**Background**

We build Ethernet switches and routers for equipment racks. The next range needs eight network sockets in one unit, in two rows of four, on the front edge of its main board. Installers swap the plugs by hand through the front panel. We need a stacked, shielded RJ45 jack with lights. Transformers, lamp resistors and any crosstalk compensation are on the host board, so the jack needs no cabling category of its own.

**Goals**

- Accept standard IEC 60603-7 plugs: 11.68 x 6.6 mm body, eight blades at 1.02 mm pitch. Both rows' latches must be easy to reach.
- Press on each blade with at least 0.98 N, and take no more than 20 N to plug in.
- Last 750 matings and hold a 50 N cable pull.
- Carry 1.5 A a contact, with 30 milliohm at most, and withstand 1,000 V between neighbours.
- Earth a shielded plug before its signals connect, and earth the jack to board and panel.
- Show link and activity at each port with one yellow and one green light.
- Cost at most 3.00 US dollars to make, at 200,000 a year.

**Constraints**

- Host board: 1.6 mm thick, starting just behind the panel. Drills available are 0.9, 1.0, 1.7 and 3.2 ±0.05 mm. Signal hole centres must be at least 2.2 mm apart.
- The jack must stay seated by itself until it is wave soldered.
- Panel cut-out: 65 mm wide, its top edge 25.6 mm above the board. The panel's rear face lies 2.6 mm behind the jack's face.
- Depth: 32 mm at most.
- Flammability V0; service from -40 to +85 °C.

The designer's answer:

Sizes are in millimetres. y runs back from the face and z runs from the roof toward the host board, which lies at z 25.1. "Near" is the row beside the board, "far" the other.

**What the brief loads**

The worst pull is 50 N on a far port, about 24 above the board. It tips the jack forward about the front of its foot, at y 3.5. Each contact must press a blade with 0.98 N and carry 1.5 A. A year's jacks need 12.8 million contacts, so their shape and handling drive the cost.

**1. Latches outward, contacts back to back**

With both rows the same way up, one row's latches would lie between the plugs, in a gap of 12.5 - 6.8 = 5.7. A finger can't work there. I mirror the rows about z 12.5: the latches face outward and both sets of contacts lie on the middle wall.

**2. Columns 15.75 apart, set by the lamps**

Two 3.1 wide LEDs stand beside each keyway. Their pockets reach 7.25 from the port's middle, so neighbours need 14.5 before there is any wall. A pitch of 15.75 leaves 1.25 and gives a 64 wide shield for the 65 cut-out.

Light guides would need sixteen clear mouldings and sixteen lamps on the board. LEDs with their own leads need neither, which serves the cost aim. Near leads turn to the board at y 9.1; far leads run back under the roof and turn at y 26.4.

**3. Four rows of tails**

Eight holes in one row at 2.2 would span 15.4 between centres, or 16.3 over the 0.9 holes: more than a column. Each port's tails therefore alternate between two rows 2.54 apart, at 1.27 across. A column has rows at y 13.4, 15.94, 19.75 and 22.29. With the LED leads and rear wall the jack is 28 deep.

**4. One strip of metal from blade to board**

Each contact is spring-temper phosphor bronze, 0.35 thick, stamped, bent and plated, with gold where the blade wipes. One piece has no internal joint to add resistance.

- The beam is 0.48 wide to enter the plug's slots. It stands at 31 degrees, and a seated blade presses it down about 0.9.
- A flatter ramp, 2.6 long at 11 degrees, keeps the spring under the plug's body.
- The run below the port is 0.6 wide, which leaves 1.02 - 0.6 = 0.42 of air between neighbours.
- The tip narrows to 0.3. It rides in a 0.4 slit of a comb in the port's back wall, so the teeth can be 0.62 thick and still fill in the mould. The slit's end holds the beam down, so it is already loaded when the blade arrives.
- The longest current path, from the board's face to the blade, is about 41 at a mean section of 0.215 mm². At 13% of copper's conductivity, 0.13 µΩ·m x 41 / 0.215 gives about 25 milliohm.

**5. Four identical inserts hold the contacts**

If the housing held the tails in holes of its own, right-angled contacts couldn't enter it straight from the front or the rear. Moulding resin round them would mean loading 64 loose, fanned-out pieces into a tool. I press sixteen into a separate insert from its open side, then slide the insert into the housing. One insert design serves all four columns.

Barbs 0.7 wide grip holes 0.6 wide. Snap arms 0.8 thick and 7.45 long flex up to 0.4: strain is 1.5 x 0.8 x 0.4 / 7.45² = 0.9%.

**6. A housing that carries the latch and clips to the board**

Housing, inserts and carrier are PBT-GF30 V0. The jack is wave soldered, so it doesn't need a dearer reflow-grade resin; the cost aim decides this.

Two shoulders at y 2.4 hold each latch. Each is 1.12 wide and takes 25 N. The 0.8 wall between keyway and LED pocket carries it. Taken as a free strip 2.3 high, with the load 0.96 off its middle, it sees 14 MPa of tension and 98 MPa of bending. The resin breaks at about 130 MPa, but at +85 °C it keeps only about 60% of that, less than these 112 together. The wall's foot helps, but this is the housing's tightest place, and the wall must be thickened.

Two split posts enter the 3.2 holes. Their 3.5 heads close 0.175 a side in the smallest hole, 3.15, and the slopes under them draw the jack down. The prongs start 1.2 below the seat, in wells, so they flex over 3.3: 1.5 x 0.7 x 0.175 / 3.3² = 1.7% strain. From the surface, over 2.1, it would be 4.2%, and the resin breaks at little over 2%.

**7. One brass blank for every earth path**

The shield is half-hard C260 brass, 0.2 thick and nickel plated. Phosphor bronze would make better springs but costs more, so brass serves the price. Its folds have a 0.25 inner radius.

- Two tabs in each port touch the plug about 4.2 behind the face, each pressed about 0.27. The blades meet the beams only about 2 further in.
- Nine fingers, three on each end and three on the roof, stand 0.7 out at the panel's edge. The 0.5 gap presses them 0.2. Taken as clamped at its root, 1.95 away, a finger strains 1.5 x 0.2 x 0.2 / 1.95² = 1.6%; the brass yields at about 0.3%.
- Four legs are soldered to the board. Tipping puts 50 x 24.1 / 17.4 = 69 N on the rear pair. A pull on an end port puts most of it on one leg: at worst 69 / 0.28 mm² = 246 MPa, under the strip's 360.

**8. A carrier for the long leads**

The far leads stand about 26 tall at the rear and would splay before reaching the board. A snap-on carrier spaces them in 0.6 slits. It also stands 0.05 behind the inserts and stops them backing out.

**Making**

- Housing: injection moulded. One half forms the ports, the other the chambers, and four slides the long faces and ends. Openings where the halves meet lean 3 degrees.
- Inserts and carrier: injection moulded. The carrier's slits open in the draw, and its barbs are formed through windows.
- Contacts: cut from strip, bent and plated. Sixteen shapes are needed because the tails fan out.
- Shield: progressive die, then plating; the rear wall is left open.
- LEDs: bought with 50 long leads, cropped and bent.

**Assembly**

1. Press sixteen contacts into each insert, front row first.
2. Fit the near LEDs from the front. The corner ones pass under the posts with straight leads, which are then bent up from behind.
3. Slide in the inserts until they snap. The beams pass under the comb's teeth and rise into the slits.
4. Lay the far LEDs in their grooves and snap on the carrier.
5. Slide the shield on from the front, bend its two keepers into the housing's notches, and fold the rear wall shut.
6. Gauge ports and pins, test every circuit and light every LED.

**Check against the brief**

- Standard plug: met on size; the port is 11.9 x 6.8 at its narrowest, for a plug of 11.68 x 6.6.
- Latch access: met; all latches face outward.
- Contact force, 0.98 N: not shown. I estimate 1.3 N nominal and 1.0 N at the worst plug. Strip 1% thinner presses 3% less and misses, so the spring must be reworked, then tested.
- Plugging force, 20 N: to be tested; estimate 12 N.
- 750 matings: to be tested.
- 50 N cable pull: not shown; the 0.8 wall must be thickened, then tested hot.
- 1.5 A and 30 milliohm: to be tested; the metal alone takes about 25.
- 1,000 V: to be tested, across 0.42 of air.
- Earthing: not shown; the fingers need a redesign, and a plug's shell must begin within about 2 of its nose to touch first.
- Lights: met, one yellow and one green a port.
- Cost: not costed; quotes must be added up against 3.00 dollars before release. PBT, brass, repeated inserts and leaded LEDs serve it.
- Board: met; signal holes are at least 2.54 apart and all pins suit the drills.
- Staying seated: to be tested, also in 3.15 holes; the posts clip in.
- Panel: met; the shield clears the cut-out by 0.5.
- Depth: met, 28.2 of 32, over the lamps' lenses.
- V0: met by the mouldings' resin grade; to be confirmed for the bought LEDs' epoxy. Temperature range: to be tested.

**Trade-offs and open points**

- With the highest blades, the contact's skin may pass its 750 MPa proof stress and set slightly. This stays open: the reworked spring must keep below it. With the lowest, the beam may stand at 24 degrees, the steepest I'd accept.
- By the sum above, all nine fingers take a set at first fitting; they need more length between root and panel. A port tab may also set slightly when the plug lies against one wall. Its remaining press on the next plug must be worked out.
- There is no screen between the rows, so crosstalk is left to the host board.

design.py (build123d, millimetres) builds the pieces and their assembly, and ends with product, the parts list, where each made piece names the folder of its shop programs. Its other words: bodies: what moves as one, the first standing still; joins: how the copies of a body hold; flexible: thin and springy; order: each copy with the way it comes from, and how far; show: about six seconds of the product at work; stands: false if it is held, hung or bolted down; mounted: what a wall, door or bench holds; set: formed after fitting; part_of: the larger machine; limbs: a latch, tab or flap that bends as part of its piece; yearly: how many are made in a year; spec: the ratings, loads, sizes and flows of such a product.

FILE: design.py
"""Stacked 2x4 shielded RJ45 jack with LEDs, lying pins up. "Near" is the row next to the host board."""
from math import cos, radians, sin, tan

from build123d import *


# Block. y runs back from the face; a port's levels run outward from the centre of the middle wall.
WIDTH, HEIGHT, DEPTH, PITCH = 64, 25, 28, 15.75
BOARD, PIN_TIP = 25.1, 28.6  # z of the face that sits on the host board, and of the pins' tips
SHEET, FOLD = 0.2, 0.25  # the shield's thickness and inner bend radius
DRAFT, PLAY, SIDE_PLAY = 0.5, 0.05, 0.1  # mouldings that slide together have SIDE_PLAY on each side
SHUT_OFF = 3  # the lean of every opening in which the two halves of a mould slide shut on each other
NEAR, FAR = 1, -1
MID, CORNER, INSIDE = HEIGHT / 2, SHEET + FOLD, WIDTH / 2 - SHEET
BODY = INSIDE - SIDE_PLAY  # half the width of housing and carrier
COLUMNS = [(i - 1.5) * PITCH for i in range(4)]
PARTITIONS = [x + PITCH / 2 for x in COLUMNS[:-1]]

# Port: RJ45 jack, IEC 60603-7
PORT_W, PORT_H, FLOOR, LEAD_IN = 11.9, 6.8, 2.4, 0.25
KEY_W, KEY_TOP, NECK_W, LATCH_TOP = 6.3, 10.8, 4.06, 11.4
CATCH_Y, STOP_Y, STOP_H, BACK_Y = 2.4, 8.45, 1, 10.8
ROOF = FLOOR + PORT_H

# Contacts. The standard plug's blade stands 6.02 +-0.13 from the roof, and begins 0.28 behind the stop face that lies
# 5.89 ahead of its latch. Latched, it bears at y 7.7 with 1.3 N at 21 degrees (1.0 to 1.6 N, 24 to 17 degrees).
WAYS, WAY_PITCH, TAIL_PITCH = 8, 1.02, 1.27
CONTACT_W, CONTACT_T, CONTACT_R, POINT_W, POINT_L = 0.48, 0.35, 0.7, 0.3, 0.3
TAIL_Y, TAIL_STAGGER = {NEAR: 13.4, FAR: 19.75}, 2.54
NOSE_Y, BEAM_TURN = 3.2, 10
TIP_W, TIP_L = 0.3, 2.3  # narrowed behind the blade's reach, so that the comb's teeth are thick enough to fill
RAMP_L, RAMP_ANGLE, BEAM_L, BEAM_ANGLE = 2.6, 11, 6.5, 31  # a ramp keeps the beam clear of the plug's body
PRELOADS = (3.5, 4.5, 3.5, 4)  # degrees by which the comb holds a beam down, by row of tails; softer runs take more
RUN_SLOPE = 5  # the run rises free from the nose to the insert, and springs with the beam
RUN_W = 0.6  # run and nose are wider below the port's floor; all above it enters the plug's slots
SHANK_W, SHANK_Z, JOG_Z = 0.85, {NEAR: 19, FAR: 13.5}, (19.5, 21.3)
ROOT_W, BARB_W, BARB_L = 0.6, 0.7, 0.6  # the barb bites 0.1 into its hole
TAIL_ROWS = [y + i * TAIL_STAGGER for y in TAIL_Y.values() for i in (0, 1)]

# Housing
BAY_Y, REAR_Y, BAY_W = 11.9, 24, 11.6
WINDOWS = [(CATCH_Y, 5), (6.9, BACK_Y)]
GROOVE_W, GROOVE_Z = 1, 23
SLIT_W, COMB_FOOT, COMB_LEAD = 0.4, 3.4, 0.2  # the slits hold the tips through the whole stroke
WELL_Y, WEB, WEB_L, GUIDE_W, GUIDE_H = 2, 0.65, 5.5, 0.3, 0.3  # a web parts the two rows, and its ridges the runs
CHAMBER_W, CHAMBER_Z, RIM_Z, TRACK_W, TRACK_H = 12.7, 3.6, 22, 13.8, 2.2
WELL_W = (WAYS - 1) * WAY_PITCH + RUN_W + 2 * SIDE_PLAY
UNDER_LIP = HEIGHT - SHEET - SIDE_PLAY
NOSE_R = CONTACT_R + CONTACT_T
NOSE_LEVEL = WEB / 2 + NOSE_R
COMB_TOP = (NOSE_LEVEL + NOSE_R * cos(radians(RAMP_ANGLE)) + RAMP_L * sin(radians(RAMP_ANGLE))
            + CONTACT_R * (cos(radians(RAMP_ANGLE)) - cos(radians(BEAM_ANGLE))) + BEAM_L * sin(radians(BEAM_ANGLE)))

# Posts, for holes of 3.2 +-0.05 in a host board 1.6 thick. The heads close 0.15, and their slopes draw the jack down.
POST_X, POST_Y, POST_H, POST_W, POST_TIP_W, POST_SLOT = 30, 5.2, 3.3, 2.5, 2, 0.8
POST_D, HEAD_D, HEAD_Z = 3.1, 3.5, (1.2, 2.1)
POST_SINK, MOAT, PRONG_T, NECK_SLOT = 1.2, 0.6, 0.65, 1.7  # prongs of filled resin spring from the floor of a well

# Snap arms of inserts and carrier
ARM_T, ARM_BARB, ARM_LEAD, BACKLASH = 0.8, 0.4, 1.2, 0.15
ARM_X, ARM_Y, ARM_H = 5.45, 4.6, 1.9
CLIP_X, CLIP_Y, CLIP_Z, CLIP_H = COLUMNS[-1] + CHAMBER_W / 2, 19.5, 7, 3

# Insert
INSERT_TOP, SLOT_X, SLOT_Y, SLOT, SLOT_DEPTH = 24.4, 2.2, 17.9, (2.8, 0.7), 0.7
VENT_Y, VENT_D, DIMPLE, DIMPLE_DEPTH = 20.7, 1.1, (0.9, 0.6), 0.2
CAP_T, INSERT_WALL, POCKET_W, FUNNEL_H, HOLE_T = 1.4, 1, 10.2, 1.2, 0.4
INSERT_Z, ARCH_Z, TIP_ROOM = 11.05, 14.4, 19  # the far runs bear on the wall behind the near rows
CRUSH_R, CRUSH = 0.5, 0.04
CAP_Z, TRACK_Z = INSERT_TOP - CAP_T, INSERT_Z - PLAY + TRACK_H / 2

# LEDs: a connector type, made to order with leads 50 long, which are cropped and bent
LED_X, LED_LEVEL, LED_W, LENS_H, LENS_RISE, LENS_R = 5.6, 9.95, 3.1, 1.75, 0.4, 4
LED_H, LED_L = 2.3, 2.9
LEAD, LEAD_PITCH, LEAD_R, LEAD_LEVEL, LEAD_Y = 0.5, 2.54, 0.25, 10.4, {NEAR: 9.1, FAR: 26.4}
RIB_Y, RIBS_W, RIB_GAP, RIB_R = 7, 1.9, 0.5, 0.4
SEAT_W, SEAT_Y, SEAT_LEVEL = LED_W + 2 * SIDE_PLAY, SHEET + LED_L + 2 * PLAY, LED_LEVEL - PLAY
LEAD_BED, LEAD_SLIT, LEAD_FIT = LEAD_LEVEL - LEAD / 2 - PLAY, (SEAT_W - RIBS_W) / 2, LEAD + 2 * PLAY
LED_XS = [x + hand * LED_X for x in COLUMNS for hand in (-1, 1)]
LEAD_XS = [x + hand * LEAD_PITCH / 2 for x in LED_XS for hand in (-1, 1)]
CORNER_XS = [LED_XS[0], LED_XS[-1]]
WIPER_ROOM, OVERBEND = 0.8, 0.2  # under the corner LEDs' straight leads, and ahead of them once bent up
PROP_Y, PROP_Z = LEAD_Y[FAR] - LEAD / 2 - PLAY, (19.4, 21.4)  # props keep the far leads in the carrier's slits

# Lead carrier
CARRIER_WALL, CARRIER_BAR, CARRIER_RIB_Z = 0.8, 2, 10.2
CARRIER_Z = SHEET + 0.6  # the gated edge stands off the shield's roof, for a vestige of up to 0.5
SLIT_END = LEAD_Y[FAR] + LEAD / 2 + PLAY

# Shield. A step of a bent strip is a straight and the bend after it: length, degrees to the left, inner radius.
LIP_L, NOTCH_W, NOTCH_Y = 3.3, 4.4, 0.9
KEEPER_X, KEEPER_Y, KEEPER_WINDOW, KEEPER_W, KEEPER_L, KEEPER_ANGLE = PITCH, 2.6, (1.6, 1.2), 1, 0.85, 35
KEEPER_ROOM, LIP_GAP = (1, 0.6), 0.2
MOUTH_W, MOUTH_LEVEL, LAMP_LEVELS, LAMP_EDGE = 12.8, 1.8, (9.7, 11.9), 7.35
TAB_X, TAB_ROOT, TAB_LEVEL, TAB_W, TAB_R, TAB_ROOM, RELIEF = 6.7, 0.4, 5.55, 2, 0.45, 5.8, 0.4
TAB_STEPS = [(TAB_ROOT, -81.5, 0.4), (3.5, -24, 1.5), (0.7, 0, 0)]  # flat enough to spring back from a plug's 0.25 to 0.4
SIDE_TOP, SIDE_STEP, STEP_Y, REAR_TOP, TIE_Y = 24.5, 24.9, 6.8, 22.8, 0.8
LEG_Y, LEG_W, BEAD, BEAD_H, BEAD_Z = (12.55, 20.95), 1.4, (4, 0.3), 0.15, 26
FINGER_Z = [13.85 + i * 6.25 for i in (-1, 0, 1)]
FINGER_Y, FINGER_END, FINGER_ROOT_W, FINGER_TIP_W, FINGER_GAP = 0.65, 7.5, 2.4, 1.8, 0.6
# The panel's rear face stands ahead of the host board, at y 2.6, where the fingers are 0.7 out.
# Its cut-out clears the shield by 0.5 at the ends and the roof, and presses them in 0.2.
FINGER_STEPS, FINGER_RISE = [(0, -21, 1), (2.8, 21, 3), (2, 0, 0)], 1.3
FLAP_Y, FLAP_H, FLAP_GAP, REAR_FLAP_Y = 9.9, 2.9, 0.3, 24.7
LATCH_Y, LATCH_Z, LATCH_WINDOW = 26.45, 17.1, (1.4, 5)
LANCE_Y, LANCE_W, LANCE_STEPS = 26.95, 4.4, [(0, 20, 0.4), (1, 0, 0)]
FLAT, SIDE_END = WIDTH / 2 - CORNER, DEPTH - CORNER

UPRIGHT = (Align.CENTER, Align.MIN)
CONTACTS = [(row, way) for row in (NEAR, FAR) for way in range(1, WAYS + 1)]


def across(y):
    """A plane parallel to the face, y behind it."""
    return Plane.XZ.offset(-y)


def about(middle, size):
    return middle - size / 2, middle + size / 2


def span(x, y, z):
    """A block between two values on each axis."""
    return Solid.make_box(x[1] - x[0], y[1] - y[0], z[1] - z[0], Plane((x[0], y[0], z[0])))


def lean(length, angle=DRAFT):
    return length * tan(radians(angle))


def both_sides(half):
    """A symmetric outline from its right half."""
    return half + [(-x, y) for x, y in reversed(half)]


def bent_strip(start, heading, steps, thick):
    """Edge view of a bent strip, about its middle line."""
    with BuildSketch() as strip:
        with BuildLine():
            at = Vector(start)
            for length, turn, radius in steps:
                way = Vector(1, 0).rotate(Axis.Z, heading)
                if length:
                    at = Line(at, at + way * length) @ 1
                if turn:
                    at = JernArc(at, way, radius + thick / 2, turn) @ 1
                heading += turn
        trace(line_width=thick)
    return strip.sketch


def port_place(x, row):
    return Location((x, 0, MID), (0, 0 if row == NEAR else 180, 0))


PORTS = [port_place(x, row) for row in (NEAR, FAR) for x in COLUMNS]


def way_place(row, way):
    """x of a contact's beam, and x and y of its tail. With the latch down, way 1 is on the left."""
    i = way - 1 if row == FAR else WAYS - way
    off = i - (WAYS - 1) / 2
    return off * WAY_PITCH, off * TAIL_PITCH, TAIL_Y[row] + (0 if i % 2 else TAIL_STAGGER)


def snap_arm(length):
    """Outline of an arm that reaches toward -y, with its barb toward +x at that length."""
    tip = -length - ARM_LEAD
    return [(0, 0), (-ARM_T, 0), (-ARM_T, tip), (0, tip), (ARM_BARB, -length - ARM_BARB / 2), (ARM_BARB, -length), (0, -length)]


def contact_well():
    """Opens toward the rear, where the contacts come in."""
    with BuildPart() as well:
        with BuildSketch(across(WELL_Y)):
            Rectangle(WELL_W, FLOOR, align=UPRIGHT)
        extrude(amount=WELL_Y - BAY_Y, taper=-SHUT_OFF)  # its edges lean with the mould's shut-off
        split(bisect_by=Plane.XY)
    return well.part


def latch_room():
    """Behind the shoulders. It meets the keyway on a slope, which falls to the port's roof at the back wall."""
    grow = lean(BAY_Y - CATCH_Y)
    with BuildPart() as room:
        with BuildSketch(Plane.YZ):
            Polygon(*[(y, ROOF + lean(BACK_Y - y, SHUT_OFF)) for y in (CATCH_Y, BAY_Y)],
                    (BAY_Y, LATCH_TOP + grow), (CATCH_Y, LATCH_TOP), align=None)
        extrude(amount=KEY_W, both=True)
        with BuildSketch():
            Polygon(*both_sides([(KEY_W / 2, CATCH_Y), (KEY_W / 2 + grow, BAY_Y)]), align=None)
        extrude(amount=MID, mode=Mode.INTERSECT)
    return room.part


def port_room():
    """What one port takes out of the housing, latch up."""
    mouth = both_sides([(PORT_W / 2, FLOOR), (PORT_W / 2, ROOF), (KEY_W / 2, ROOF), (KEY_W / 2, KEY_TOP)])
    tooth = (WAY_PITCH - SLIT_W) / 2
    with BuildPart() as room:
        # The plug's body, its nose under the two stops, and the lead-in
        with BuildSketch(across(STOP_Y)), Locations((0, FLOOR)):
            Rectangle(PORT_W, PORT_H, align=UPRIGHT)
        extrude(amount=STOP_Y, taper=-DRAFT)
        with BuildSketch(across(BACK_Y)), Locations((0, FLOOR)):
            Rectangle(PORT_W, PORT_H - STOP_H, align=UPRIGHT)
        extrude(amount=BACK_Y - STOP_Y, taper=-DRAFT)
        with BuildSketch(across(SHEET + LEAD_IN)):
            Polygon(*mouth, align=None)
        extrude(amount=LEAD_IN, taper=-45)

        # Keyway, which runs on between the stops, and the latch's room and window behind the shoulders
        add(span(about(0, KEY_W), (0, BACK_Y), (ROOF - STOP_H, KEY_TOP)))
        add(span(about(0, NECK_W), (0, CATCH_Y), (KEY_TOP, HEIGHT)))
        add(latch_room())
        add(span(about(0, KEY_W), WINDOWS[0], (KEY_TOP, HEIGHT)))

        # Recesses for the shield's tabs, and seats for the LEDs
        with BuildSketch(across(TAB_ROOM)), Locations((0, TAB_LEVEL)):
            Rectangle(2 * (TAB_X + TAB_ROOT), TAB_W + RELIEF)
        extrude(amount=TAB_ROOM, taper=-DRAFT)
        with Locations((-LED_X, 0), (LED_X, 0)):
            add(span(about(0, SEAT_W), (0, SEAT_Y), (SEAT_LEVEL, HEIGHT)))

        # The contacts' well, with a ridged web between the two rows' noses and a comb for their tips
        add(contact_well())
        with BuildSketch(across(WELL_Y)):
            Rectangle(PORT_W, WEB + 2 * lean(NOSE_Y - WELL_Y))
        extrude(amount=-WEB_L, taper=DRAFT, mode=Mode.SUBTRACT)
        with BuildSketch(across(WELL_Y)), GridLocations(WAY_PITCH, 0, WAYS - 1, 1):
            Polygon(*both_sides([(GUIDE_W / 2, 0), (GUIDE_W / 2, WEB / 2 + PLAY), (PLAY, WEB / 2 + GUIDE_H)]), align=None)
        extrude(amount=-WEB_L, mode=Mode.SUBTRACT)
        add(span(about(0, WELL_W), (BACK_Y, BAY_Y), (FLOOR, COMB_TOP)))
        with BuildSketch(across(BACK_Y)), GridLocations(WAY_PITCH, 0, WAYS + 1, 1):
            Polygon(*both_sides([(tooth - COMB_LEAD, COMB_FOOT), (tooth, COMB_FOOT + COMB_LEAD), (tooth, COMB_TOP)]), align=None)
        extrude(amount=BACK_Y - BAY_Y, mode=Mode.SUBTRACT)
    return room.part


def post_slot(length):
    """Wide between the prongs' necks, and narrow between their heads."""
    with BuildPart() as slot:
        with BuildSketch(Plane.YZ) as keyhole:
            Polygon(*both_sides([(NECK_SLOT / 2, -POST_SINK), (NECK_SLOT / 2, HEAD_Z[0]), (POST_SLOT / 2, HEAD_Z[1]),
                                 (POST_SLOT / 2, POST_H)]), align=None)
            fillet(keyhole.vertices().group_by(Axis.Y)[0], MOAT / 2)
        extrude(amount=length / 2, both=True)
    return slot.part


def board_post():
    """Two prongs with round backs and flat flanks, on feet that are rounded into the floor of the well."""
    offset, foot = (POST_D - POST_W) / 2, NECK_SLOT / 2 + PRONG_T
    with BuildPart() as post:
        with BuildSketch(across(offset)):
            Polygon((0, 0), (POST_W / 2, 0), (POST_W / 2, HEAD_Z[0]), (HEAD_D / 2 - offset, HEAD_Z[1]),
                    (POST_TIP_W / 2, POST_H), (0, POST_H), align=None)
        revolve(axis=Axis((0, offset, 0), (0, 0, 1)))
        fillet(post.edges().sort_by(Axis.Z)[-1], 0.25)
        split(bisect_by=across(offset), keep=Keep.BOTTOM)
        mirror(about=Plane.XZ)
        add(span(about(0, POST_W), about(0, HEAD_D + 1), (0, POST_H)), mode=Mode.INTERSECT)
        with BuildSketch(Plane.YZ):
            Rectangle(2 * foot + MOAT, POST_SINK, align=(Align.CENTER, Align.MAX))
            with GridLocations(2 * foot + MOAT, 0, 2, 1):
                SlotOverall(2 * POST_SINK, MOAT, rotation=90, mode=Mode.SUBTRACT)
        extrude(amount=POST_W / 2, both=True)
        add(post_slot(HEAD_D), mode=Mode.SUBTRACT)
    return post.part


def corner_tunnel():
    """Takes a straight lead under a post. A wiper lifts its tip from behind and bends it round the tunnel's mouth."""
    bed, roof, former = MID + LEAD_BED, MID + LEAD_BED + LEAD_FIT, LEAD_Y[NEAR] - LEAD / 2 - PLAY
    with BuildPart() as tunnel:
        with BuildSketch(Plane.YZ) as way:
            Polygon((SEAT_Y, MID + SEAT_LEVEL), (SEAT_Y + RELIEF, bed), (BAY_Y, bed), (BAY_Y, BOARD), (former - OVERBEND, BOARD),
                    (former, roof), (SEAT_Y + RELIEF, roof), (SEAT_Y, roof + PLAY), align=None)
            fillet(way.vertices().sort_by_distance((former, roof, 0))[0], LEAD_R - PLAY)
        extrude(amount=LEAD_FIT / 2, both=True)
    return tunnel.part


def make_housing():
    bed, slit_end = MID + LEAD_BED, LEAD_Y[NEAR] + LEAD_SLIT / 2
    trough_x, trough_z = KEY_W / 2 + lean(BAY_Y - CATCH_Y), MID - LATCH_TOP - lean(BAY_Y - CATCH_Y)
    chamber = both_sides([(trough_x, trough_z), (trough_x, CHAMBER_Z), (CHAMBER_W / 2, CHAMBER_Z),
                          (CHAMBER_W / 2, RIM_Z), (BAY_W / 2, RIM_Z), (BAY_W / 2, BOARD)])
    with BuildPart() as housing:
        with BuildSketch(Plane.YZ):
            Polygon((SHEET, SHEET), (REAR_Y, SHEET), (REAR_Y, BOARD - lean(REAR_Y - RIB_Y)), (RIB_Y, BOARD),
                    (LIP_L + LIP_GAP, BOARD), (LIP_L + LIP_GAP, UNDER_LIP), (SHEET, UNDER_LIP), align=None)
        extrude(amount=BODY, both=True)
        with BuildSketch():  # the ends are drafted both ways from the posts
            Polygon(*both_sides([(BODY - lean(abs(y - POST_Y)), y) for y in (SHEET, POST_Y, REAR_Y)]), align=None)
        extrude(amount=BOARD, mode=Mode.INTERSECT)
        chamfer(housing.faces().sort_by(Axis.Y)[0].edges(), FOLD)

        # From the rear: chambers and track for the inserts, and the grooves in the board face
        with BuildSketch(across(BAY_Y)):
            with Locations(*[(x, 0) for x in COLUMNS]):
                Polygon(*chamber, align=None)
            with Locations((0, TRACK_Z)):
                Rectangle(2 * COLUMNS[-1] + TRACK_W, TRACK_H)
            with Locations(*[(x, GROOVE_Z) for x in PARTITIONS]):
                Rectangle(GROOVE_W, BOARD - GROOVE_Z, align=UPRIGHT)
            with Locations(*[(x, bed - WIPER_ROOM) for x in CORNER_XS]):
                Rectangle(LEAD_PITCH + LEAD_FIT, BOARD - bed + WIPER_ROOM, align=UPRIGHT)
        extrude(amount=BAY_Y - REAR_Y, taper=-DRAFT, mode=Mode.SUBTRACT)

        # Passages for the inserts' arms, wider ahead of the catch, and windows for the carrier's
        for y, end, inner, draft in ((BAY_Y, ARM_Y, ARM_X, DRAFT), (ARM_Y, 0, ARM_X - ARM_BARB, -DRAFT)):
            low, high = inner - SIDE_PLAY, TRACK_W / 2
            with BuildSketch(across(y)), Locations(*[(x, TRACK_Z) for x in COLUMNS]), GridLocations(low + high, 0, 2, 1):
                Rectangle(high - low, TRACK_H)
            extrude(amount=y - end, taper=draft, mode=Mode.SUBTRACT)
        with Locations((-CLIP_X, CLIP_Y, CLIP_Z), (CLIP_X, CLIP_Y, CLIP_Z)):
            add(span(about(0, 2 * (INSIDE - CLIP_X)), (-ARM_LEAD - RELIEF, 0), about(0, CLIP_H + 2 * SIDE_PLAY)), mode=Mode.SUBTRACT)

        # Channels of the near LEDs, with two ribs between the leads
        with BuildSketch(Plane.XY.offset(bed)):
            with Locations(*[(x, SEAT_Y) for x in LED_XS[1:-1]]):
                Rectangle(SEAT_W, RIB_Y - SEAT_Y, align=UPRIGHT)
                Rectangle(RIB_GAP, slit_end - SEAT_Y, align=UPRIGHT)
                with GridLocations(RIBS_W + LEAD_SLIT, 0, 2, 1):
                    Rectangle(LEAD_SLIT, slit_end - SEAT_Y, align=UPRIGHT)
        extrude(amount=BOARD - bed, mode=Mode.SUBTRACT)
        brow = housing.edges().filter_by(Axis.X).group_by(Axis.Z)[-1].filter_by_position(Axis.Y, *about(RIB_Y, PLAY))
        fillet([edge for edge in brow if any(abs(edge.center().X - x) < RIBS_W / 2 for x in LED_XS[1:-1])], RIB_R)
        with Locations(*[(x, 0) for x in CORNER_XS]), GridLocations(LEAD_PITCH, 0, 2, 1):  # open behind the leads
            add(corner_tunnel(), mode=Mode.SUBTRACT)

        # Grooves for the far LEDs' leads, and props for those that stand behind a wall
        with BuildSketch(Plane.XY.offset(MID - LEAD_BED)), Locations(*[(x, SEAT_Y) for x in LEAD_XS]):
            Rectangle(LEAD_SLIT, REAR_Y - SEAT_Y, align=UPRIGHT)
        extrude(amount=LEAD_BED - MID, mode=Mode.SUBTRACT)
        with Locations(*[(x, 0) for x in COLUMNS]), GridLocations(2 * LED_X + LEAD_PITCH, 0, 2, 1):
            add(span(about(0, LEAD_SLIT), (REAR_Y, PROP_Y), PROP_Z))

        # Notches for the keepers in the shield's lip
        with Locations((-KEEPER_X, KEEPER_Y), (KEEPER_X, KEEPER_Y)):
            add(span(about(0, KEEPER_WINDOW[0]), (-KEEPER_ROOM[0], 0), (UNDER_LIP - KEEPER_ROOM[1], HEIGHT)), mode=Mode.SUBTRACT)

        # The posts, each in its well
        with Locations((-POST_X, POST_Y, BOARD), (POST_X, POST_Y, BOARD)):
            add(span(about(0, POST_W + 2 * MOAT), about(0, NECK_SLOT + 2 * (PRONG_T + MOAT)), (-POST_SINK, 0)), mode=Mode.SUBTRACT)
            add(board_post())

        # The eight ports, and a second window over each near one
        with Locations(*[(x, 0) for x in COLUMNS]):
            add(span(about(0, KEY_W), WINDOWS[1], (MID + KEY_TOP, BOARD)), mode=Mode.SUBTRACT)
        with Locations(*PORTS):
            add(port_room(), mode=Mode.SUBTRACT)
    return housing.part

def contact_steps(row, way):
    """From the tail's tip: down the leg, forward along the run, round the nose, and up ramp and beam."""
    bend, slope, heel = CONTACT_R + CONTACT_T / 2, radians(RUN_SLOPE), 90 - row * RUN_SLOPE
    run = (way_place(row, way)[2] - NOSE_Y - bend * sin(slope)) / cos(slope)
    heel_z, setback = MID + row * (NOSE_LEVEL - bend * cos(slope) + run * sin(slope)), bend * tan(radians(heel / 2))
    return [(PIN_TIP - heel_z - setback, -heel, CONTACT_R), (run - setback, -row * (180 + RUN_SLOPE - RAMP_ANGLE), CONTACT_R),
            (RAMP_L, row * (BEAM_ANGLE - RAMP_ANGLE), CONTACT_R), (BEAM_L, 0, 0)]


def contact_outline(row, way, end):
    """Seen from the front, down to z = end: pointed tail, barb, and a shank that jogs to the beam's pitch."""
    beam, tail, _ = way_place(row, way)
    barb_z, foot_z = CAP_Z + BARB_L, SHANK_Z[row]
    sections = [(tail, POINT_W, PIN_TIP), (tail, CONTACT_W, PIN_TIP - POINT_L),
                (tail, CONTACT_W, barb_z + BARB_L), (tail, BARB_W, barb_z), (tail, ROOT_W, barb_z), (tail, ROOT_W, CAP_Z),
                (tail, SHANK_W, CAP_Z), (tail, SHANK_W, JOG_Z[1]), (beam, SHANK_W, JOG_Z[0]), (beam, SHANK_W, foot_z + POINT_L),
                (beam, RUN_W, foot_z), (beam, RUN_W, end)]
    return [(x - w / 2, z) for x, w, z in sections] + [(x + w / 2, z) for x, w, z in reversed(sections)]


def make_contact(row, way):
    bend, ramp, beam = CONTACT_R + CONTACT_T / 2, radians(RAMP_ANGLE), radians(BEAM_ANGLE)
    wide_y = NOSE_Y - bend * sin(ramp) - POINT_L
    tip_y = wide_y + POINT_L + RAMP_L * cos(ramp) + bend * (sin(beam) - sin(ramp)) + (BEAM_L - TIP_L) * cos(beam)
    with BuildPart() as contact:
        with BuildSketch(Plane.YZ):
            add(bent_strip((way_place(row, way)[2], PIN_TIP), -90, contact_steps(row, way), CONTACT_T))
        extrude(amount=BAY_W / 2, both=True)
        with BuildSketch(Plane.XZ):
            Polygon(*contact_outline(row, way, 0), align=None)
        extrude(amount=DEPTH, both=True, mode=Mode.INTERSECT)
        with BuildSketch(Plane.XY.offset(MID + row * (NOSE_LEVEL + CONTACT_R / 2))), Locations((way_place(row, way)[0], 0)):
            Polygon(*both_sides([(RUN_W, wide_y), (RUN_W, BAY_Y)]), align=None)
            Polygon(*both_sides([(RUN_W / 2, wide_y), (CONTACT_W / 2, wide_y + POINT_L), (CONTACT_W / 2, tip_y - POINT_L),
                                 (TIP_W / 2, tip_y), (TIP_W / 2, BAY_Y)]), align=None, mode=Mode.SUBTRACT)
        extrude(amount=row * COMB_TOP, mode=Mode.SUBTRACT)
    return contact.part


def insert_arch():
    """Room in an insert's front for the near runs, and for the near beams' tips."""
    with BuildPart() as arch:
        for width, end, top in ((POCKET_W, TAIL_ROWS[1], ARCH_Z), (WELL_W, TAIL_ROWS[0], TIP_ROOM)):
            with BuildSketch(Plane.XY.offset(top)), Locations((0, BAY_Y)):
                Rectangle(width, 2 * (end - BAY_Y))
            extrude(amount=INSERT_Z - 1 - top, taper=-SHUT_OFF)
    return arch.part


def make_insert():
    """Holds the sixteen contacts of one column, which are pressed in from its open underside."""
    length = REAR_Y - PLAY - BAY_Y
    middle, tiers = (0, BAY_Y + length / 2), [TRACK_Z, RIM_Z - SIDE_PLAY, INSERT_TOP]
    tails = [way_place(*contact)[1:] for contact in CONTACTS]
    backs = [y + HOLE_T / 2 for y in TAIL_ROWS]
    with BuildPart() as insert:
        # Rails that taper with their track, body and cap
        with BuildSketch(across(BAY_Y)), Locations((0, TRACK_Z)):
            Rectangle(TRACK_W - 2 * SIDE_PLAY, TRACK_H - 2 * PLAY)
        extrude(amount=-length, taper=-DRAFT)
        for width, low, high in zip((CHAMBER_W, BAY_W), tiers, tiers[1:]):
            with BuildSketch(Plane.XY.offset(low)), Locations(middle):
                Rectangle(width - 2 * SIDE_PLAY, length - 2 * lean(low - INSERT_Z))
            extrude(amount=high - low, taper=DRAFT)

        # On each side: a snap arm, two ribs that are crushed in the chamber, and a prop for a far lead
        with BuildSketch(Plane.XY.offset(TRACK_Z)):
            with Locations((-ARM_X, BAY_Y)):
                Polygon(*snap_arm(BAY_Y - ARM_Y + BACKLASH), align=None)
            mirror(about=Plane.YZ)
        extrude(amount=ARM_H / 2, both=True)
        with BuildSketch(Plane.XY.offset(TRACK_Z)):
            for y in (TAIL_ROWS[0], TAIL_ROWS[-1]):
                with Locations((0, y)), GridLocations(CHAMBER_W + 2 * (lean(y - BAY_Y) + CRUSH - CRUSH_R), 0, 2, 1):
                    Circle(CRUSH_R)
            with Locations((0, PROP_Y)), GridLocations(2 * LED_X - LEAD_PITCH, 0, 2, 1):
                Rectangle(INSERT_WALL, PROP_Y - REAR_Y + RELIEF, align=(Align.CENTER, Align.MAX))
        extrude(amount=PROP_Z[1] - TRACK_Z, taper=DRAFT)

        # A pocket for each row of shanks: its back wall stops the heels, and its roof funnels the tails
        for front, back in zip([BAY_Y, *backs], backs):
            with BuildSketch(Plane.XY.offset(CAP_Z - FUNNEL_H)) as pocket, Locations((0, front + INSERT_WALL)):
                Rectangle(POCKET_W, back - front - INSERT_WALL, align=UPRIGHT)
            with BuildSketch(Plane.XY.offset(CAP_Z)), Locations((0, back - HOLE_T)):
                Rectangle(POCKET_W, HOLE_T, align=UPRIGHT)
            loft(mode=Mode.SUBTRACT)
            extrude(pocket.sketch, amount=-MID, taper=-DRAFT, mode=Mode.SUBTRACT)
        add(insert_arch(), mode=Mode.SUBTRACT)

        # Board face: holes that grip the barbs, shallow dimples and grooves at the tails, round sinks and two slots
        with BuildSketch(Plane.XY.offset(INSERT_TOP)), Locations(*tails):
            Rectangle(ROOT_W, HOLE_T)
        extrude(amount=-CAP_T, mode=Mode.SUBTRACT)
        with BuildSketch(Plane.XY.offset(INSERT_TOP)):
            with Locations(*[(x, y) for x, y in tails if y < SLOT_Y]):
                Rectangle(*DIMPLE)
            with Locations(*[(x, y) for x, y in tails if y == TAIL_Y[FAR]]):
                Rectangle(ROOT_W, REAR_Y - TAIL_Y[FAR], align=UPRIGHT)
        extrude(amount=-DIMPLE_DEPTH, mode=Mode.SUBTRACT)
        with BuildSketch(Plane.XY.offset(INSERT_TOP)):
            with Locations(*[(x, VENT_Y) for x, y in tails if y > VENT_Y]):
                Circle(VENT_D / 2)
            with Locations((-SLOT_X, SLOT_Y), (SLOT_X, SLOT_Y)):
                Rectangle(*SLOT)
        extrude(amount=-SLOT_DEPTH, mode=Mode.SUBTRACT)
    return insert.part


def lead_slit():
    """Flares toward the front, where a far LED's lead enters it."""
    with BuildPart() as slit:
        with BuildSketch(across(SLIT_END)), Locations((0, CHAMBER_Z)):
            Rectangle(LEAD_FIT, HEIGHT, align=UPRIGHT)
        extrude(amount=SLIT_END - REAR_Y, taper=-SHUT_OFF)
    return slit.part


def carrier_arms():
    """A snap arm at each end, wider toward its root."""
    length = SLIT_END - CLIP_Y + BACKLASH
    root = CLIP_H + 2 * lean(length, SHUT_OFF)
    with BuildPart() as arms:
        with BuildSketch(Plane.XY.offset(CLIP_Z)), Locations((CLIP_X, SLIT_END)):
            Polygon(*snap_arm(length), align=None)
        extrude(amount=CLIP_H, both=True)
        with BuildSketch(Plane.YZ), Locations((SLIT_END, CLIP_Z)):
            Trapezoid(root, length + 2 * ARM_LEAD, 90 - SHUT_OFF, rotation=90, align=UPRIGHT)
        extrude(amount=WIDTH, mode=Mode.INTERSECT)
        mirror(about=Plane.YZ)
    return arms.part


def barb_windows():
    """The backs of the carrier's barbs are moulded through these."""
    with BuildPart() as windows:
        with BuildSketch(across(CLIP_Y - BACKLASH)), Locations((CLIP_X, CLIP_Z)):
            Rectangle(2 * ARM_BARB, CLIP_H)
        extrude(amount=CLIP_Y - DEPTH, taper=-SHUT_OFF)
        split(bisect_by=Plane.YZ.offset(CLIP_X))
        mirror(about=Plane.YZ)
    return windows.part


def make_carrier():
    """Snaps into the housing, closes its rear, and spaces the far LEDs' leads."""
    with BuildPart() as carrier:
        with BuildSketch(across(REAR_Y)), Locations((0, CARRIER_Z)):
            Rectangle(2 * BODY, BOARD - CARRIER_Z, align=UPRIGHT)
        extrude(amount=REAR_Y - DEPTH + SHEET, taper=DRAFT)
        chamfer(carrier.faces().sort_by(Axis.Y)[-1].edges(), FOLD)
        with BuildSketch(across(REAR_Y)):  # coring between ribs
            with Locations((0, CARRIER_Z + CARRIER_WALL)):
                Rectangle(2 * (BODY - CARRIER_WALL), BOARD - CARRIER_BAR - CARRIER_Z - CARRIER_WALL, align=UPRIGHT)
            with Locations((0, CARRIER_RIB_Z)):
                Rectangle(WIDTH, CARRIER_WALL, mode=Mode.SUBTRACT)
            with Locations(*[(x, MID) for x in COLUMNS]):
                Rectangle(CARRIER_WALL, HEIGHT, mode=Mode.SUBTRACT)
        extrude(amount=REAR_Y - SLIT_END, mode=Mode.SUBTRACT)
        with Locations(*[(x, 0) for x in LEAD_XS]):
            add(lead_slit(), mode=Mode.SUBTRACT)
        add(carrier_arms())
        add(barb_windows(), mode=Mode.SUBTRACT)
    return carrier.part


def make_led():
    """Epoxy body of a rectangular LED. The lens looks through the shield, and the flange stands behind it."""
    front = SHEET + PLAY
    with BuildPart() as led:
        with BuildSketch(across(front)), Locations((0, LED_LEVEL + LENS_H / 2)):
            RectangleRounded(LED_W, LENS_H, 0.5)
        extrude(amount=2 * LENS_RISE)
        with Locations((0, front - LENS_RISE - PLAY + LENS_R, LED_LEVEL + LENS_H / 2)):
            Sphere(LENS_R, mode=Mode.INTERSECT)
        add(span(about(0, LED_W), (front, front + LED_L), (LED_LEVEL, LED_LEVEL + LED_H)))
        chamfer(led.faces().sort_by(Axis.Z)[-1].edges().sort_by(Axis.Y)[0], FOLD / 2)  # clears the shield's fold
    return led.part


def make_lead(row):
    """An LED's tinned lead, bent toward the host board."""
    root, z, bend = SHEET + PLAY + LED_L, MID + row * LEAD_LEVEL, LEAD_R + LEAD / 2
    with BuildPart() as lead:
        with BuildSketch(Plane.YZ):
            add(bent_strip((root, z), 0, [(LEAD_Y[row] - root - bend, 90, LEAD_R), (PIN_TIP - z - bend, 0, 0)], LEAD))
        extrude(amount=LEAD / 2, both=True)
        chamfer(lead.faces().sort_by(Axis.Z)[-1].edges(), 0.1)
    return lead.part


# Outlines of the shield: a port's window (x, level), then the panels of the right end (y, z)
TAB_LOW, TAB_HIGH = about(TAB_LEVEL, TAB_W + 2 * RELIEF)
MOUTH = both_sides([(MOUTH_W / 2, MOUTH_LEVEL), (MOUTH_W / 2, TAB_LOW), (TAB_X + TAB_ROOT, TAB_LOW),
                    (TAB_X + TAB_ROOT, TAB_HIGH), (MOUTH_W / 2, TAB_HIGH), (MOUTH_W / 2, LAMP_LEVELS[0]), (LAMP_EDGE, LAMP_LEVELS[0]),
                    (LAMP_EDGE, LAMP_LEVELS[1]), (NOTCH_W / 2, LAMP_LEVELS[1]), (NOTCH_W / 2, MID)])
SIDE = [(0, CORNER), (SIDE_END, CORNER), (SIDE_END, REAR_TOP), (REAR_FLAP_Y, REAR_TOP), (REAR_FLAP_Y, SIDE_TOP),
        (STEP_Y + RELIEF, SIDE_TOP), (STEP_Y, SIDE_STEP), (TIE_Y + RELIEF, SIDE_STEP), (TIE_Y, HEIGHT - CORNER),
        (0, HEIGHT - CORNER)]
FLAP = [(FLAP_Y, 0), (SIDE_END - FLAP_GAP, 0), (SIDE_END - FLAP_GAP, CORNER), (DEPTH - FLAP_GAP - FLAP_H, FLAP_H),
        (FLAP_Y + FLAP_H - CORNER, FLAP_H), (FLAP_Y, CORNER)]
REAR_FLAP = [(DEPTH, CORNER), (DEPTH, REAR_TOP), (REAR_FLAP_Y, REAR_TOP), (REAR_FLAP_Y, DEPTH - REAR_FLAP_Y), (SIDE_END, CORNER)]


def finger_outline(end, gap=0):
    root, tip = FINGER_ROOT_W / 2 + gap, FINGER_TIP_W / 2 + gap
    return [(FINGER_Y, -root), (end, -tip), (end, tip), (FINGER_Y, root)]


def port_tab():
    """Earths a shielded plug."""
    with BuildPart() as tab:
        with BuildSketch(Plane.XY.offset(TAB_LEVEL)):
            add(bent_strip((TAB_X + TAB_ROOT, SHEET / 2), 180, TAB_STEPS, SHEET))
        extrude(amount=TAB_W / 2, both=True)
        fillet(tab.faces().sort_by(Axis.Y)[-1].edges().sort_by(SortBy.LENGTH)[:2], TAB_R)
    return tab.part


def panel_finger():
    """Presses on the edge of the panel's cut-out; it stands out of the plane x = 0."""
    with BuildPart() as finger:
        with BuildSketch():
            add(bent_strip((-SHEET / 2, FINGER_Y), 90, FINGER_STEPS, SHEET))
        extrude(amount=FINGER_ROOT_W, both=True)
        tip = finger.part.bounding_box().max.Y - FINGER_TIP_W / 2 - PLAY
        with BuildSketch(Plane.YZ):
            Polygon(*finger_outline(tip), align=None)
            with Locations((tip, 0)):
                Circle(FINGER_TIP_W / 2)
        extrude(amount=WIDTH, both=True, mode=Mode.INTERSECT)
    return finger.part


def end_wall():
    """The right end, bent from the face, with two beaded solder legs, three fingers and the rear flap's catch."""
    with BuildPart() as wall:
        with BuildSketch():
            add(bent_strip((FLAT, SHEET / 2), 0, [(0, 90, FOLD), (DEPTH, 0, 0)], SHEET))
        extrude(amount=PIN_TIP)
        with BuildSketch(Plane.YZ):
            Polygon(*SIDE, align=None)
            with Locations(*[(y, SIDE_TOP) for y in LEG_Y]):
                SlotOverall(2 * (PIN_TIP - SIDE_TOP), LEG_W, rotation=90)
            with Locations(*[(0, z) for z in FINGER_Z]):
                Polygon(*finger_outline(FINGER_END, FINGER_GAP), align=None, mode=Mode.SUBTRACT)
            with Locations((LANCE_Y, LATCH_Z)):
                Rectangle(*LATCH_WINDOW, align=(Align.MAX, Align.CENTER), mode=Mode.SUBTRACT)
        extrude(amount=WIDTH, mode=Mode.INTERSECT)
        for x, mode in ((WIDTH / 2, Mode.ADD), (INSIDE, Mode.SUBTRACT)):
            with BuildSketch(Plane.YZ.offset(x)), Locations(*[(y, BEAD_Z) for y in LEG_Y]):
                SlotOverall(BEAD[0] + 2 * BEAD_H, BEAD[1] + 2 * BEAD_H, rotation=90)
            extrude(amount=BEAD_H, taper=45, mode=mode)
        with Locations(*[(WIDTH / 2, 0, z) for z in FINGER_Z]):
            add(panel_finger())
        with BuildSketch(Plane.XY.offset(LATCH_Z)):
            add(bent_strip((INSIDE + SHEET / 2, LANCE_Y), -90, LANCE_STEPS, SHEET))
        extrude(amount=LANCE_W / 2, both=True)
    return wall.part


def flap(plane, start, turn, outline):
    """Turns the corner and lies on the right end wall."""
    with BuildPart() as part:
        with BuildSketch(plane):
            add(bent_strip((FLAT, start), 0, [(SHEET + PLAY, turn, FOLD), (DEPTH - REAR_FLAP_Y, 0, 0)], SHEET))
        extrude(amount=DEPTH, both=True)
        with BuildSketch(Plane.YZ):
            Polygon(*outline, align=None)
        extrude(amount=WIDTH, mode=Mode.INTERSECT)
    return part.part


def shield_shell(keeper_angle):
    """Lip, face, roof and ends."""
    with BuildPart() as shell:
        with BuildSketch(Plane.YZ):
            steps = [(LIP_L - CORNER, 90, FOLD), (HEIGHT - 2 * CORNER, 90, FOLD), (DEPTH - 2 * CORNER, 0, 0)]
            add(bent_strip((LIP_L, HEIGHT - SHEET / 2), 180, steps, SHEET))
        extrude(amount=FLAT)
        add(span((FLAT, WIDTH / 2), (TIE_Y, FLAP_Y - RELIEF), (0, SHEET)))
        add([end_wall(), flap(Plane.XZ, SHEET / 2, 90, FLAP)])
        with Locations((KEEPER_X, KEEPER_Y, HEIGHT)):
            Box(*KEEPER_WINDOW, 1, align=(Align.CENTER, Align.MAX, Align.CENTER), mode=Mode.SUBTRACT)
        with BuildSketch(Plane.YZ.offset(KEEPER_X)):
            add(bent_strip((KEEPER_Y, HEIGHT - SHEET / 2), 180, [(0, keeper_angle, FOLD), (KEEPER_L, 0, 0)], SHEET))
        extrude(amount=KEEPER_W / 2, both=True)
        mirror(about=Plane.YZ)
        with BuildSketch(across(NOTCH_Y)), Locations(*[Location((x, MID), turn) for x in COLUMNS for turn in (0, 180)]):
            Polygon(*MOUTH, align=None)
        extrude(amount=NOTCH_Y, mode=Mode.SUBTRACT)
        tab = port_tab()
        with Locations(*PORTS):
            add([tab, tab.mirror(Plane.YZ)])
        # The roof has a finger between each two columns
        with BuildSketch(), Locations(*[(x, 0) for x in PARTITIONS]):
            Polygon(*[(v, y) for y, v in reversed(finger_outline(FINGER_END, FINGER_GAP))], align=None)
        extrude(amount=SHEET, mode=Mode.SUBTRACT)
        with Locations(*[Location((x, 0, 0), (0, 90, 0)) for x in PARTITIONS]):
            add(panel_finger())
    return shell.part


def rear_wall():
    with BuildPart() as wall:
        add(span((0, FLAT), (DEPTH - SHEET, DEPTH), (CORNER, REAR_TOP)))
        add(flap(Plane.XY, DEPTH - SHEET / 2, -90, REAR_FLAP))
        with BuildSketch(Plane.YZ), Locations((LATCH_Y, LATCH_Z)):
            Rectangle(*LATCH_WINDOW)
        extrude(amount=WIDTH, mode=Mode.SUBTRACT)
        mirror(about=Plane.YZ)
    return wall.part


def make_shield():
    """One blank. Once it is on the housing, the keepers are staked and the rear wall is folded shut."""
    with BuildPart() as shield:
        add([shield_shell(KEEPER_ANGLE), rear_wall()])
        with BuildSketch(Plane.YZ):
            add(bent_strip((SIDE_END, SHEET / 2), 0, [(0, 90, FOLD)], SHEET))
        extrude(amount=FLAT, both=True)
    return shield.part


if __name__ == "__main__":
    led, near_lead, far_lead = make_led(), make_lead(NEAR), make_lead(FAR)
    raised = Location((0, 0, FINGER_RISE))

    def in_columns(piece):
        return [Location((x, 0, FINGER_RISE)) * piece for x in COLUMNS]

    assembly = Compound(children=[
        raised * make_housing(),  # Housing-1
        raised * make_shield(),  # Shield-1
        raised * make_carrier(),  # Lead carrier-1
        *in_columns(make_insert()),  # Insert
        *in_columns(make_contact(NEAR, 1)),  # Near contact 1
        *in_columns(make_contact(NEAR, 2)),  # Near contact 2
        *in_columns(make_contact(NEAR, 3)),  # Near contact 3
        *in_columns(make_contact(NEAR, 4)),  # Near contact 4
        *in_columns(make_contact(NEAR, 5)),  # Near contact 5
        *in_columns(make_contact(NEAR, 6)),  # Near contact 6
        *in_columns(make_contact(NEAR, 7)),  # Near contact 7
        *in_columns(make_contact(NEAR, 8)),  # Near contact 8
        *in_columns(make_contact(FAR, 1)),  # Far contact 1
        *in_columns(make_contact(FAR, 2)),  # Far contact 2
        *in_columns(make_contact(FAR, 3)),  # Far contact 3
        *in_columns(make_contact(FAR, 4)),  # Far contact 4
        *in_columns(make_contact(FAR, 5)),  # Far contact 5
        *in_columns(make_contact(FAR, 6)),  # Far contact 6
        *in_columns(make_contact(FAR, 7)),  # Far contact 7
        *in_columns(make_contact(FAR, 8)),  # Far contact 8
        *[raised * port_place(x - LED_X, row) * led for row in (NEAR, FAR) for x in COLUMNS],  # Yellow LED
        *[raised * port_place(x + LED_X, row) * led for row in (NEAR, FAR) for x in COLUMNS],  # Green LED
        *[Location((x, 0, FINGER_RISE)) * near_lead for x in LEAD_XS[2:-2]],  # Near LED lead
        *[Location((x, 0, FINGER_RISE)) * near_lead for x in LEAD_XS[:2] + LEAD_XS[-2:]],  # Corner LED lead
        *[Location((x, 0, FINGER_RISE)) * far_lead for x in LEAD_XS],  # Far LED lead
    ])


def contact_name(row, way):
    return f"{'Near' if row == NEAR else 'Far'} contact {way}"


def column_steps(n):
    """The contacts are pressed into an insert row by row, front row first."""
    stitches = [[f"{contact_name(*c)}-{n}" for c in CONTACTS if way_place(*c)[2] == y] for y in TAIL_ROWS]
    return [{"put": [f"Insert-{n}"]}] + [{"put": row, "from": [0, 0, -1], "travel": 20} for row in stitches]


def led_copies(row, i):
    """The body and both leads of a row's LED, counted from the left."""
    body = f"{'Green' if i % 2 else 'Yellow'} LED-{i // 2 + (1 if row == NEAR else 5)}"
    kind, first = ("Far", 2 * i) if row == FAR else ("Corner", min(i, 2)) if LED_XS[i] in CORNER_XS else ("Near", 2 * i - 2)
    return [body, f"{kind} LED lead-{first + 1}", f"{kind} LED lead-{first + 2}"]

def beam_limb(row, way, n):
    """A plug's blade turns the beam down about its nose."""
    x, nose_z = way_place(row, way)[0], MID + row * NOSE_LEVEL
    low, high = sorted((nose_z + row * CONTACT_T, MID + row * ROOF))
    return {"name": f"{contact_name(row, way).lower()} beam", "of": f"{contact_name(row, way)}-{n}", "range": [0, BEAM_TURN],
            "box": [[x - WAY_PITCH, WELL_Y, low], [x + WAY_PITCH, BAY_Y, high]], "at": [x, NOSE_Y, nose_z], "axis": [-row, 0, 0]}


BEAMS = [beam_limb(NEAR, way, len(COLUMNS)) for way in range(1, WAYS + 1)]
NUMBERS = range(1, len(COLUMNS) + 1)
RESIN = {"material": "PBT-GF30 V0", "finish": "#2c2c31 plastic"}
# Sixteen LEDs, yellow or green, each sold with its two leads; bodies and leads share one name
LAMP = "rectangular LED 3.1 x 2.3, 2.1 V 20 mA"
product = {
    "name": "Stacked 2x4 shielded RJ45 jack with LEDs",
    "yearly": 200000,
    "part_of": "Ethernet switch",
    "stands": False,
    "mounted": ["Housing-1"],  # by its posts; the host board also holds the soldered tails, leads and legs
    "pieces": {
        "Housing": {"folder": "housing", **RESIN},
        "Shield": {"folder": "shield", "material": "brass C260", "finish": "nickel", "set": True},
        "Lead carrier": {"folder": "lead_carrier", **RESIN},
        "Insert": {"folder": "insert", **RESIN},
        # Spring-temper C5210 strip (SH, 750 MPa of proof stress), named by its family
        **{contact_name(*c): {"folder": contact_name(*c).lower().replace(" ", "_"), "material": "phosphor bronze",
                              "finish": "gold", "flexible": True} for c in CONTACTS},
        "Yellow LED": {"bought": LAMP, "material": "epoxy", "finish": "#d8d060 plastic", "grams": 0.03},
        "Green LED": {"bought": LAMP, "material": "epoxy", "finish": "#45d49a plastic", "grams": 0.03},
        "Near LED lead": {"bought": LAMP, "material": "copper", "finish": "tin", "grams": 0.02},
        "Corner LED lead": {"bought": LAMP, "material": "copper", "finish": "tin", "grams": 0.02, "set": True},
        "Far LED lead": {"bought": LAMP, "material": "copper", "finish": "tin", "grams": 0.1},
    },
    "bodies": {"jack": ["Housing-1"]},
    # The shield's keepers are tabs bent into notches, and its rear flaps snap over its own ends
    "joins": [["Shield-1", "Housing-1", "stake"], ["Lead carrier-1", "Housing-1", "snap"],
              *[[f"Insert-{n}", "Housing-1", "snap"] for n in NUMBERS],
              *[[f"{contact_name(*c)}-{n}", f"Insert-{n}", "press"] for c in CONTACTS for n in NUMBERS]],
    "limbs": BEAMS,
    "order": [
        {"put": ["Housing-1"]},
        *[{"put": led_copies(NEAR, i), "from": [0, -1, 0], "travel": 16} for i in range(len(LED_XS))],
        *[{"group": f"column {n}", "steps": column_steps(n)} for n in NUMBERS],
        *[{"put": [f"@column {n}"], "from": [0, 1, 0], "travel": 26} for n in NUMBERS],
        *[{"put": led_copies(FAR, i), "from": [0, 0, -1], "travel": 30} for i in range(len(LED_XS))],
        {"put": ["Lead carrier-1"], "from": [0, 1, 0], "travel": 10},
        {"put": ["Shield-1"], "from": [0, -1, 0], "travel": 55},  # with its rear wall open
    ],
    "show": [{"move": {beam["name"]: beam["range"][1] for beam in BEAMS}, "seconds": 1.5},
             {"light": True, "seconds": 1.5}, {"light": False, "seconds": 0.3}, {"light": True, "seconds": 1.2},
             {"light": False, "seconds": 0.3}, {"move": {beam["name"]: 0 for beam in BEAMS}, "seconds": 1.2}],
    "spec": {"mates": [["Housing-1", "RJ45 jack"]], "watts": 0.7, "grams": 40,  # the watts are the LEDs'
             "loads": [{"on": "Housing-1", "newtons": 50, "way": [0, -1, 0],  # a cable's pull on a latch shoulder
                        "at": [COLUMNS[0] + (KEY_W + NECK_W) / 4, CATCH_Y, FINGER_RISE + MID + LATCH_TOP]}],
             "amps": {f"{contact_name(row, 1)}-1": 1.5 for row in (NEAR, FAR)}},  # so for any one contact
}
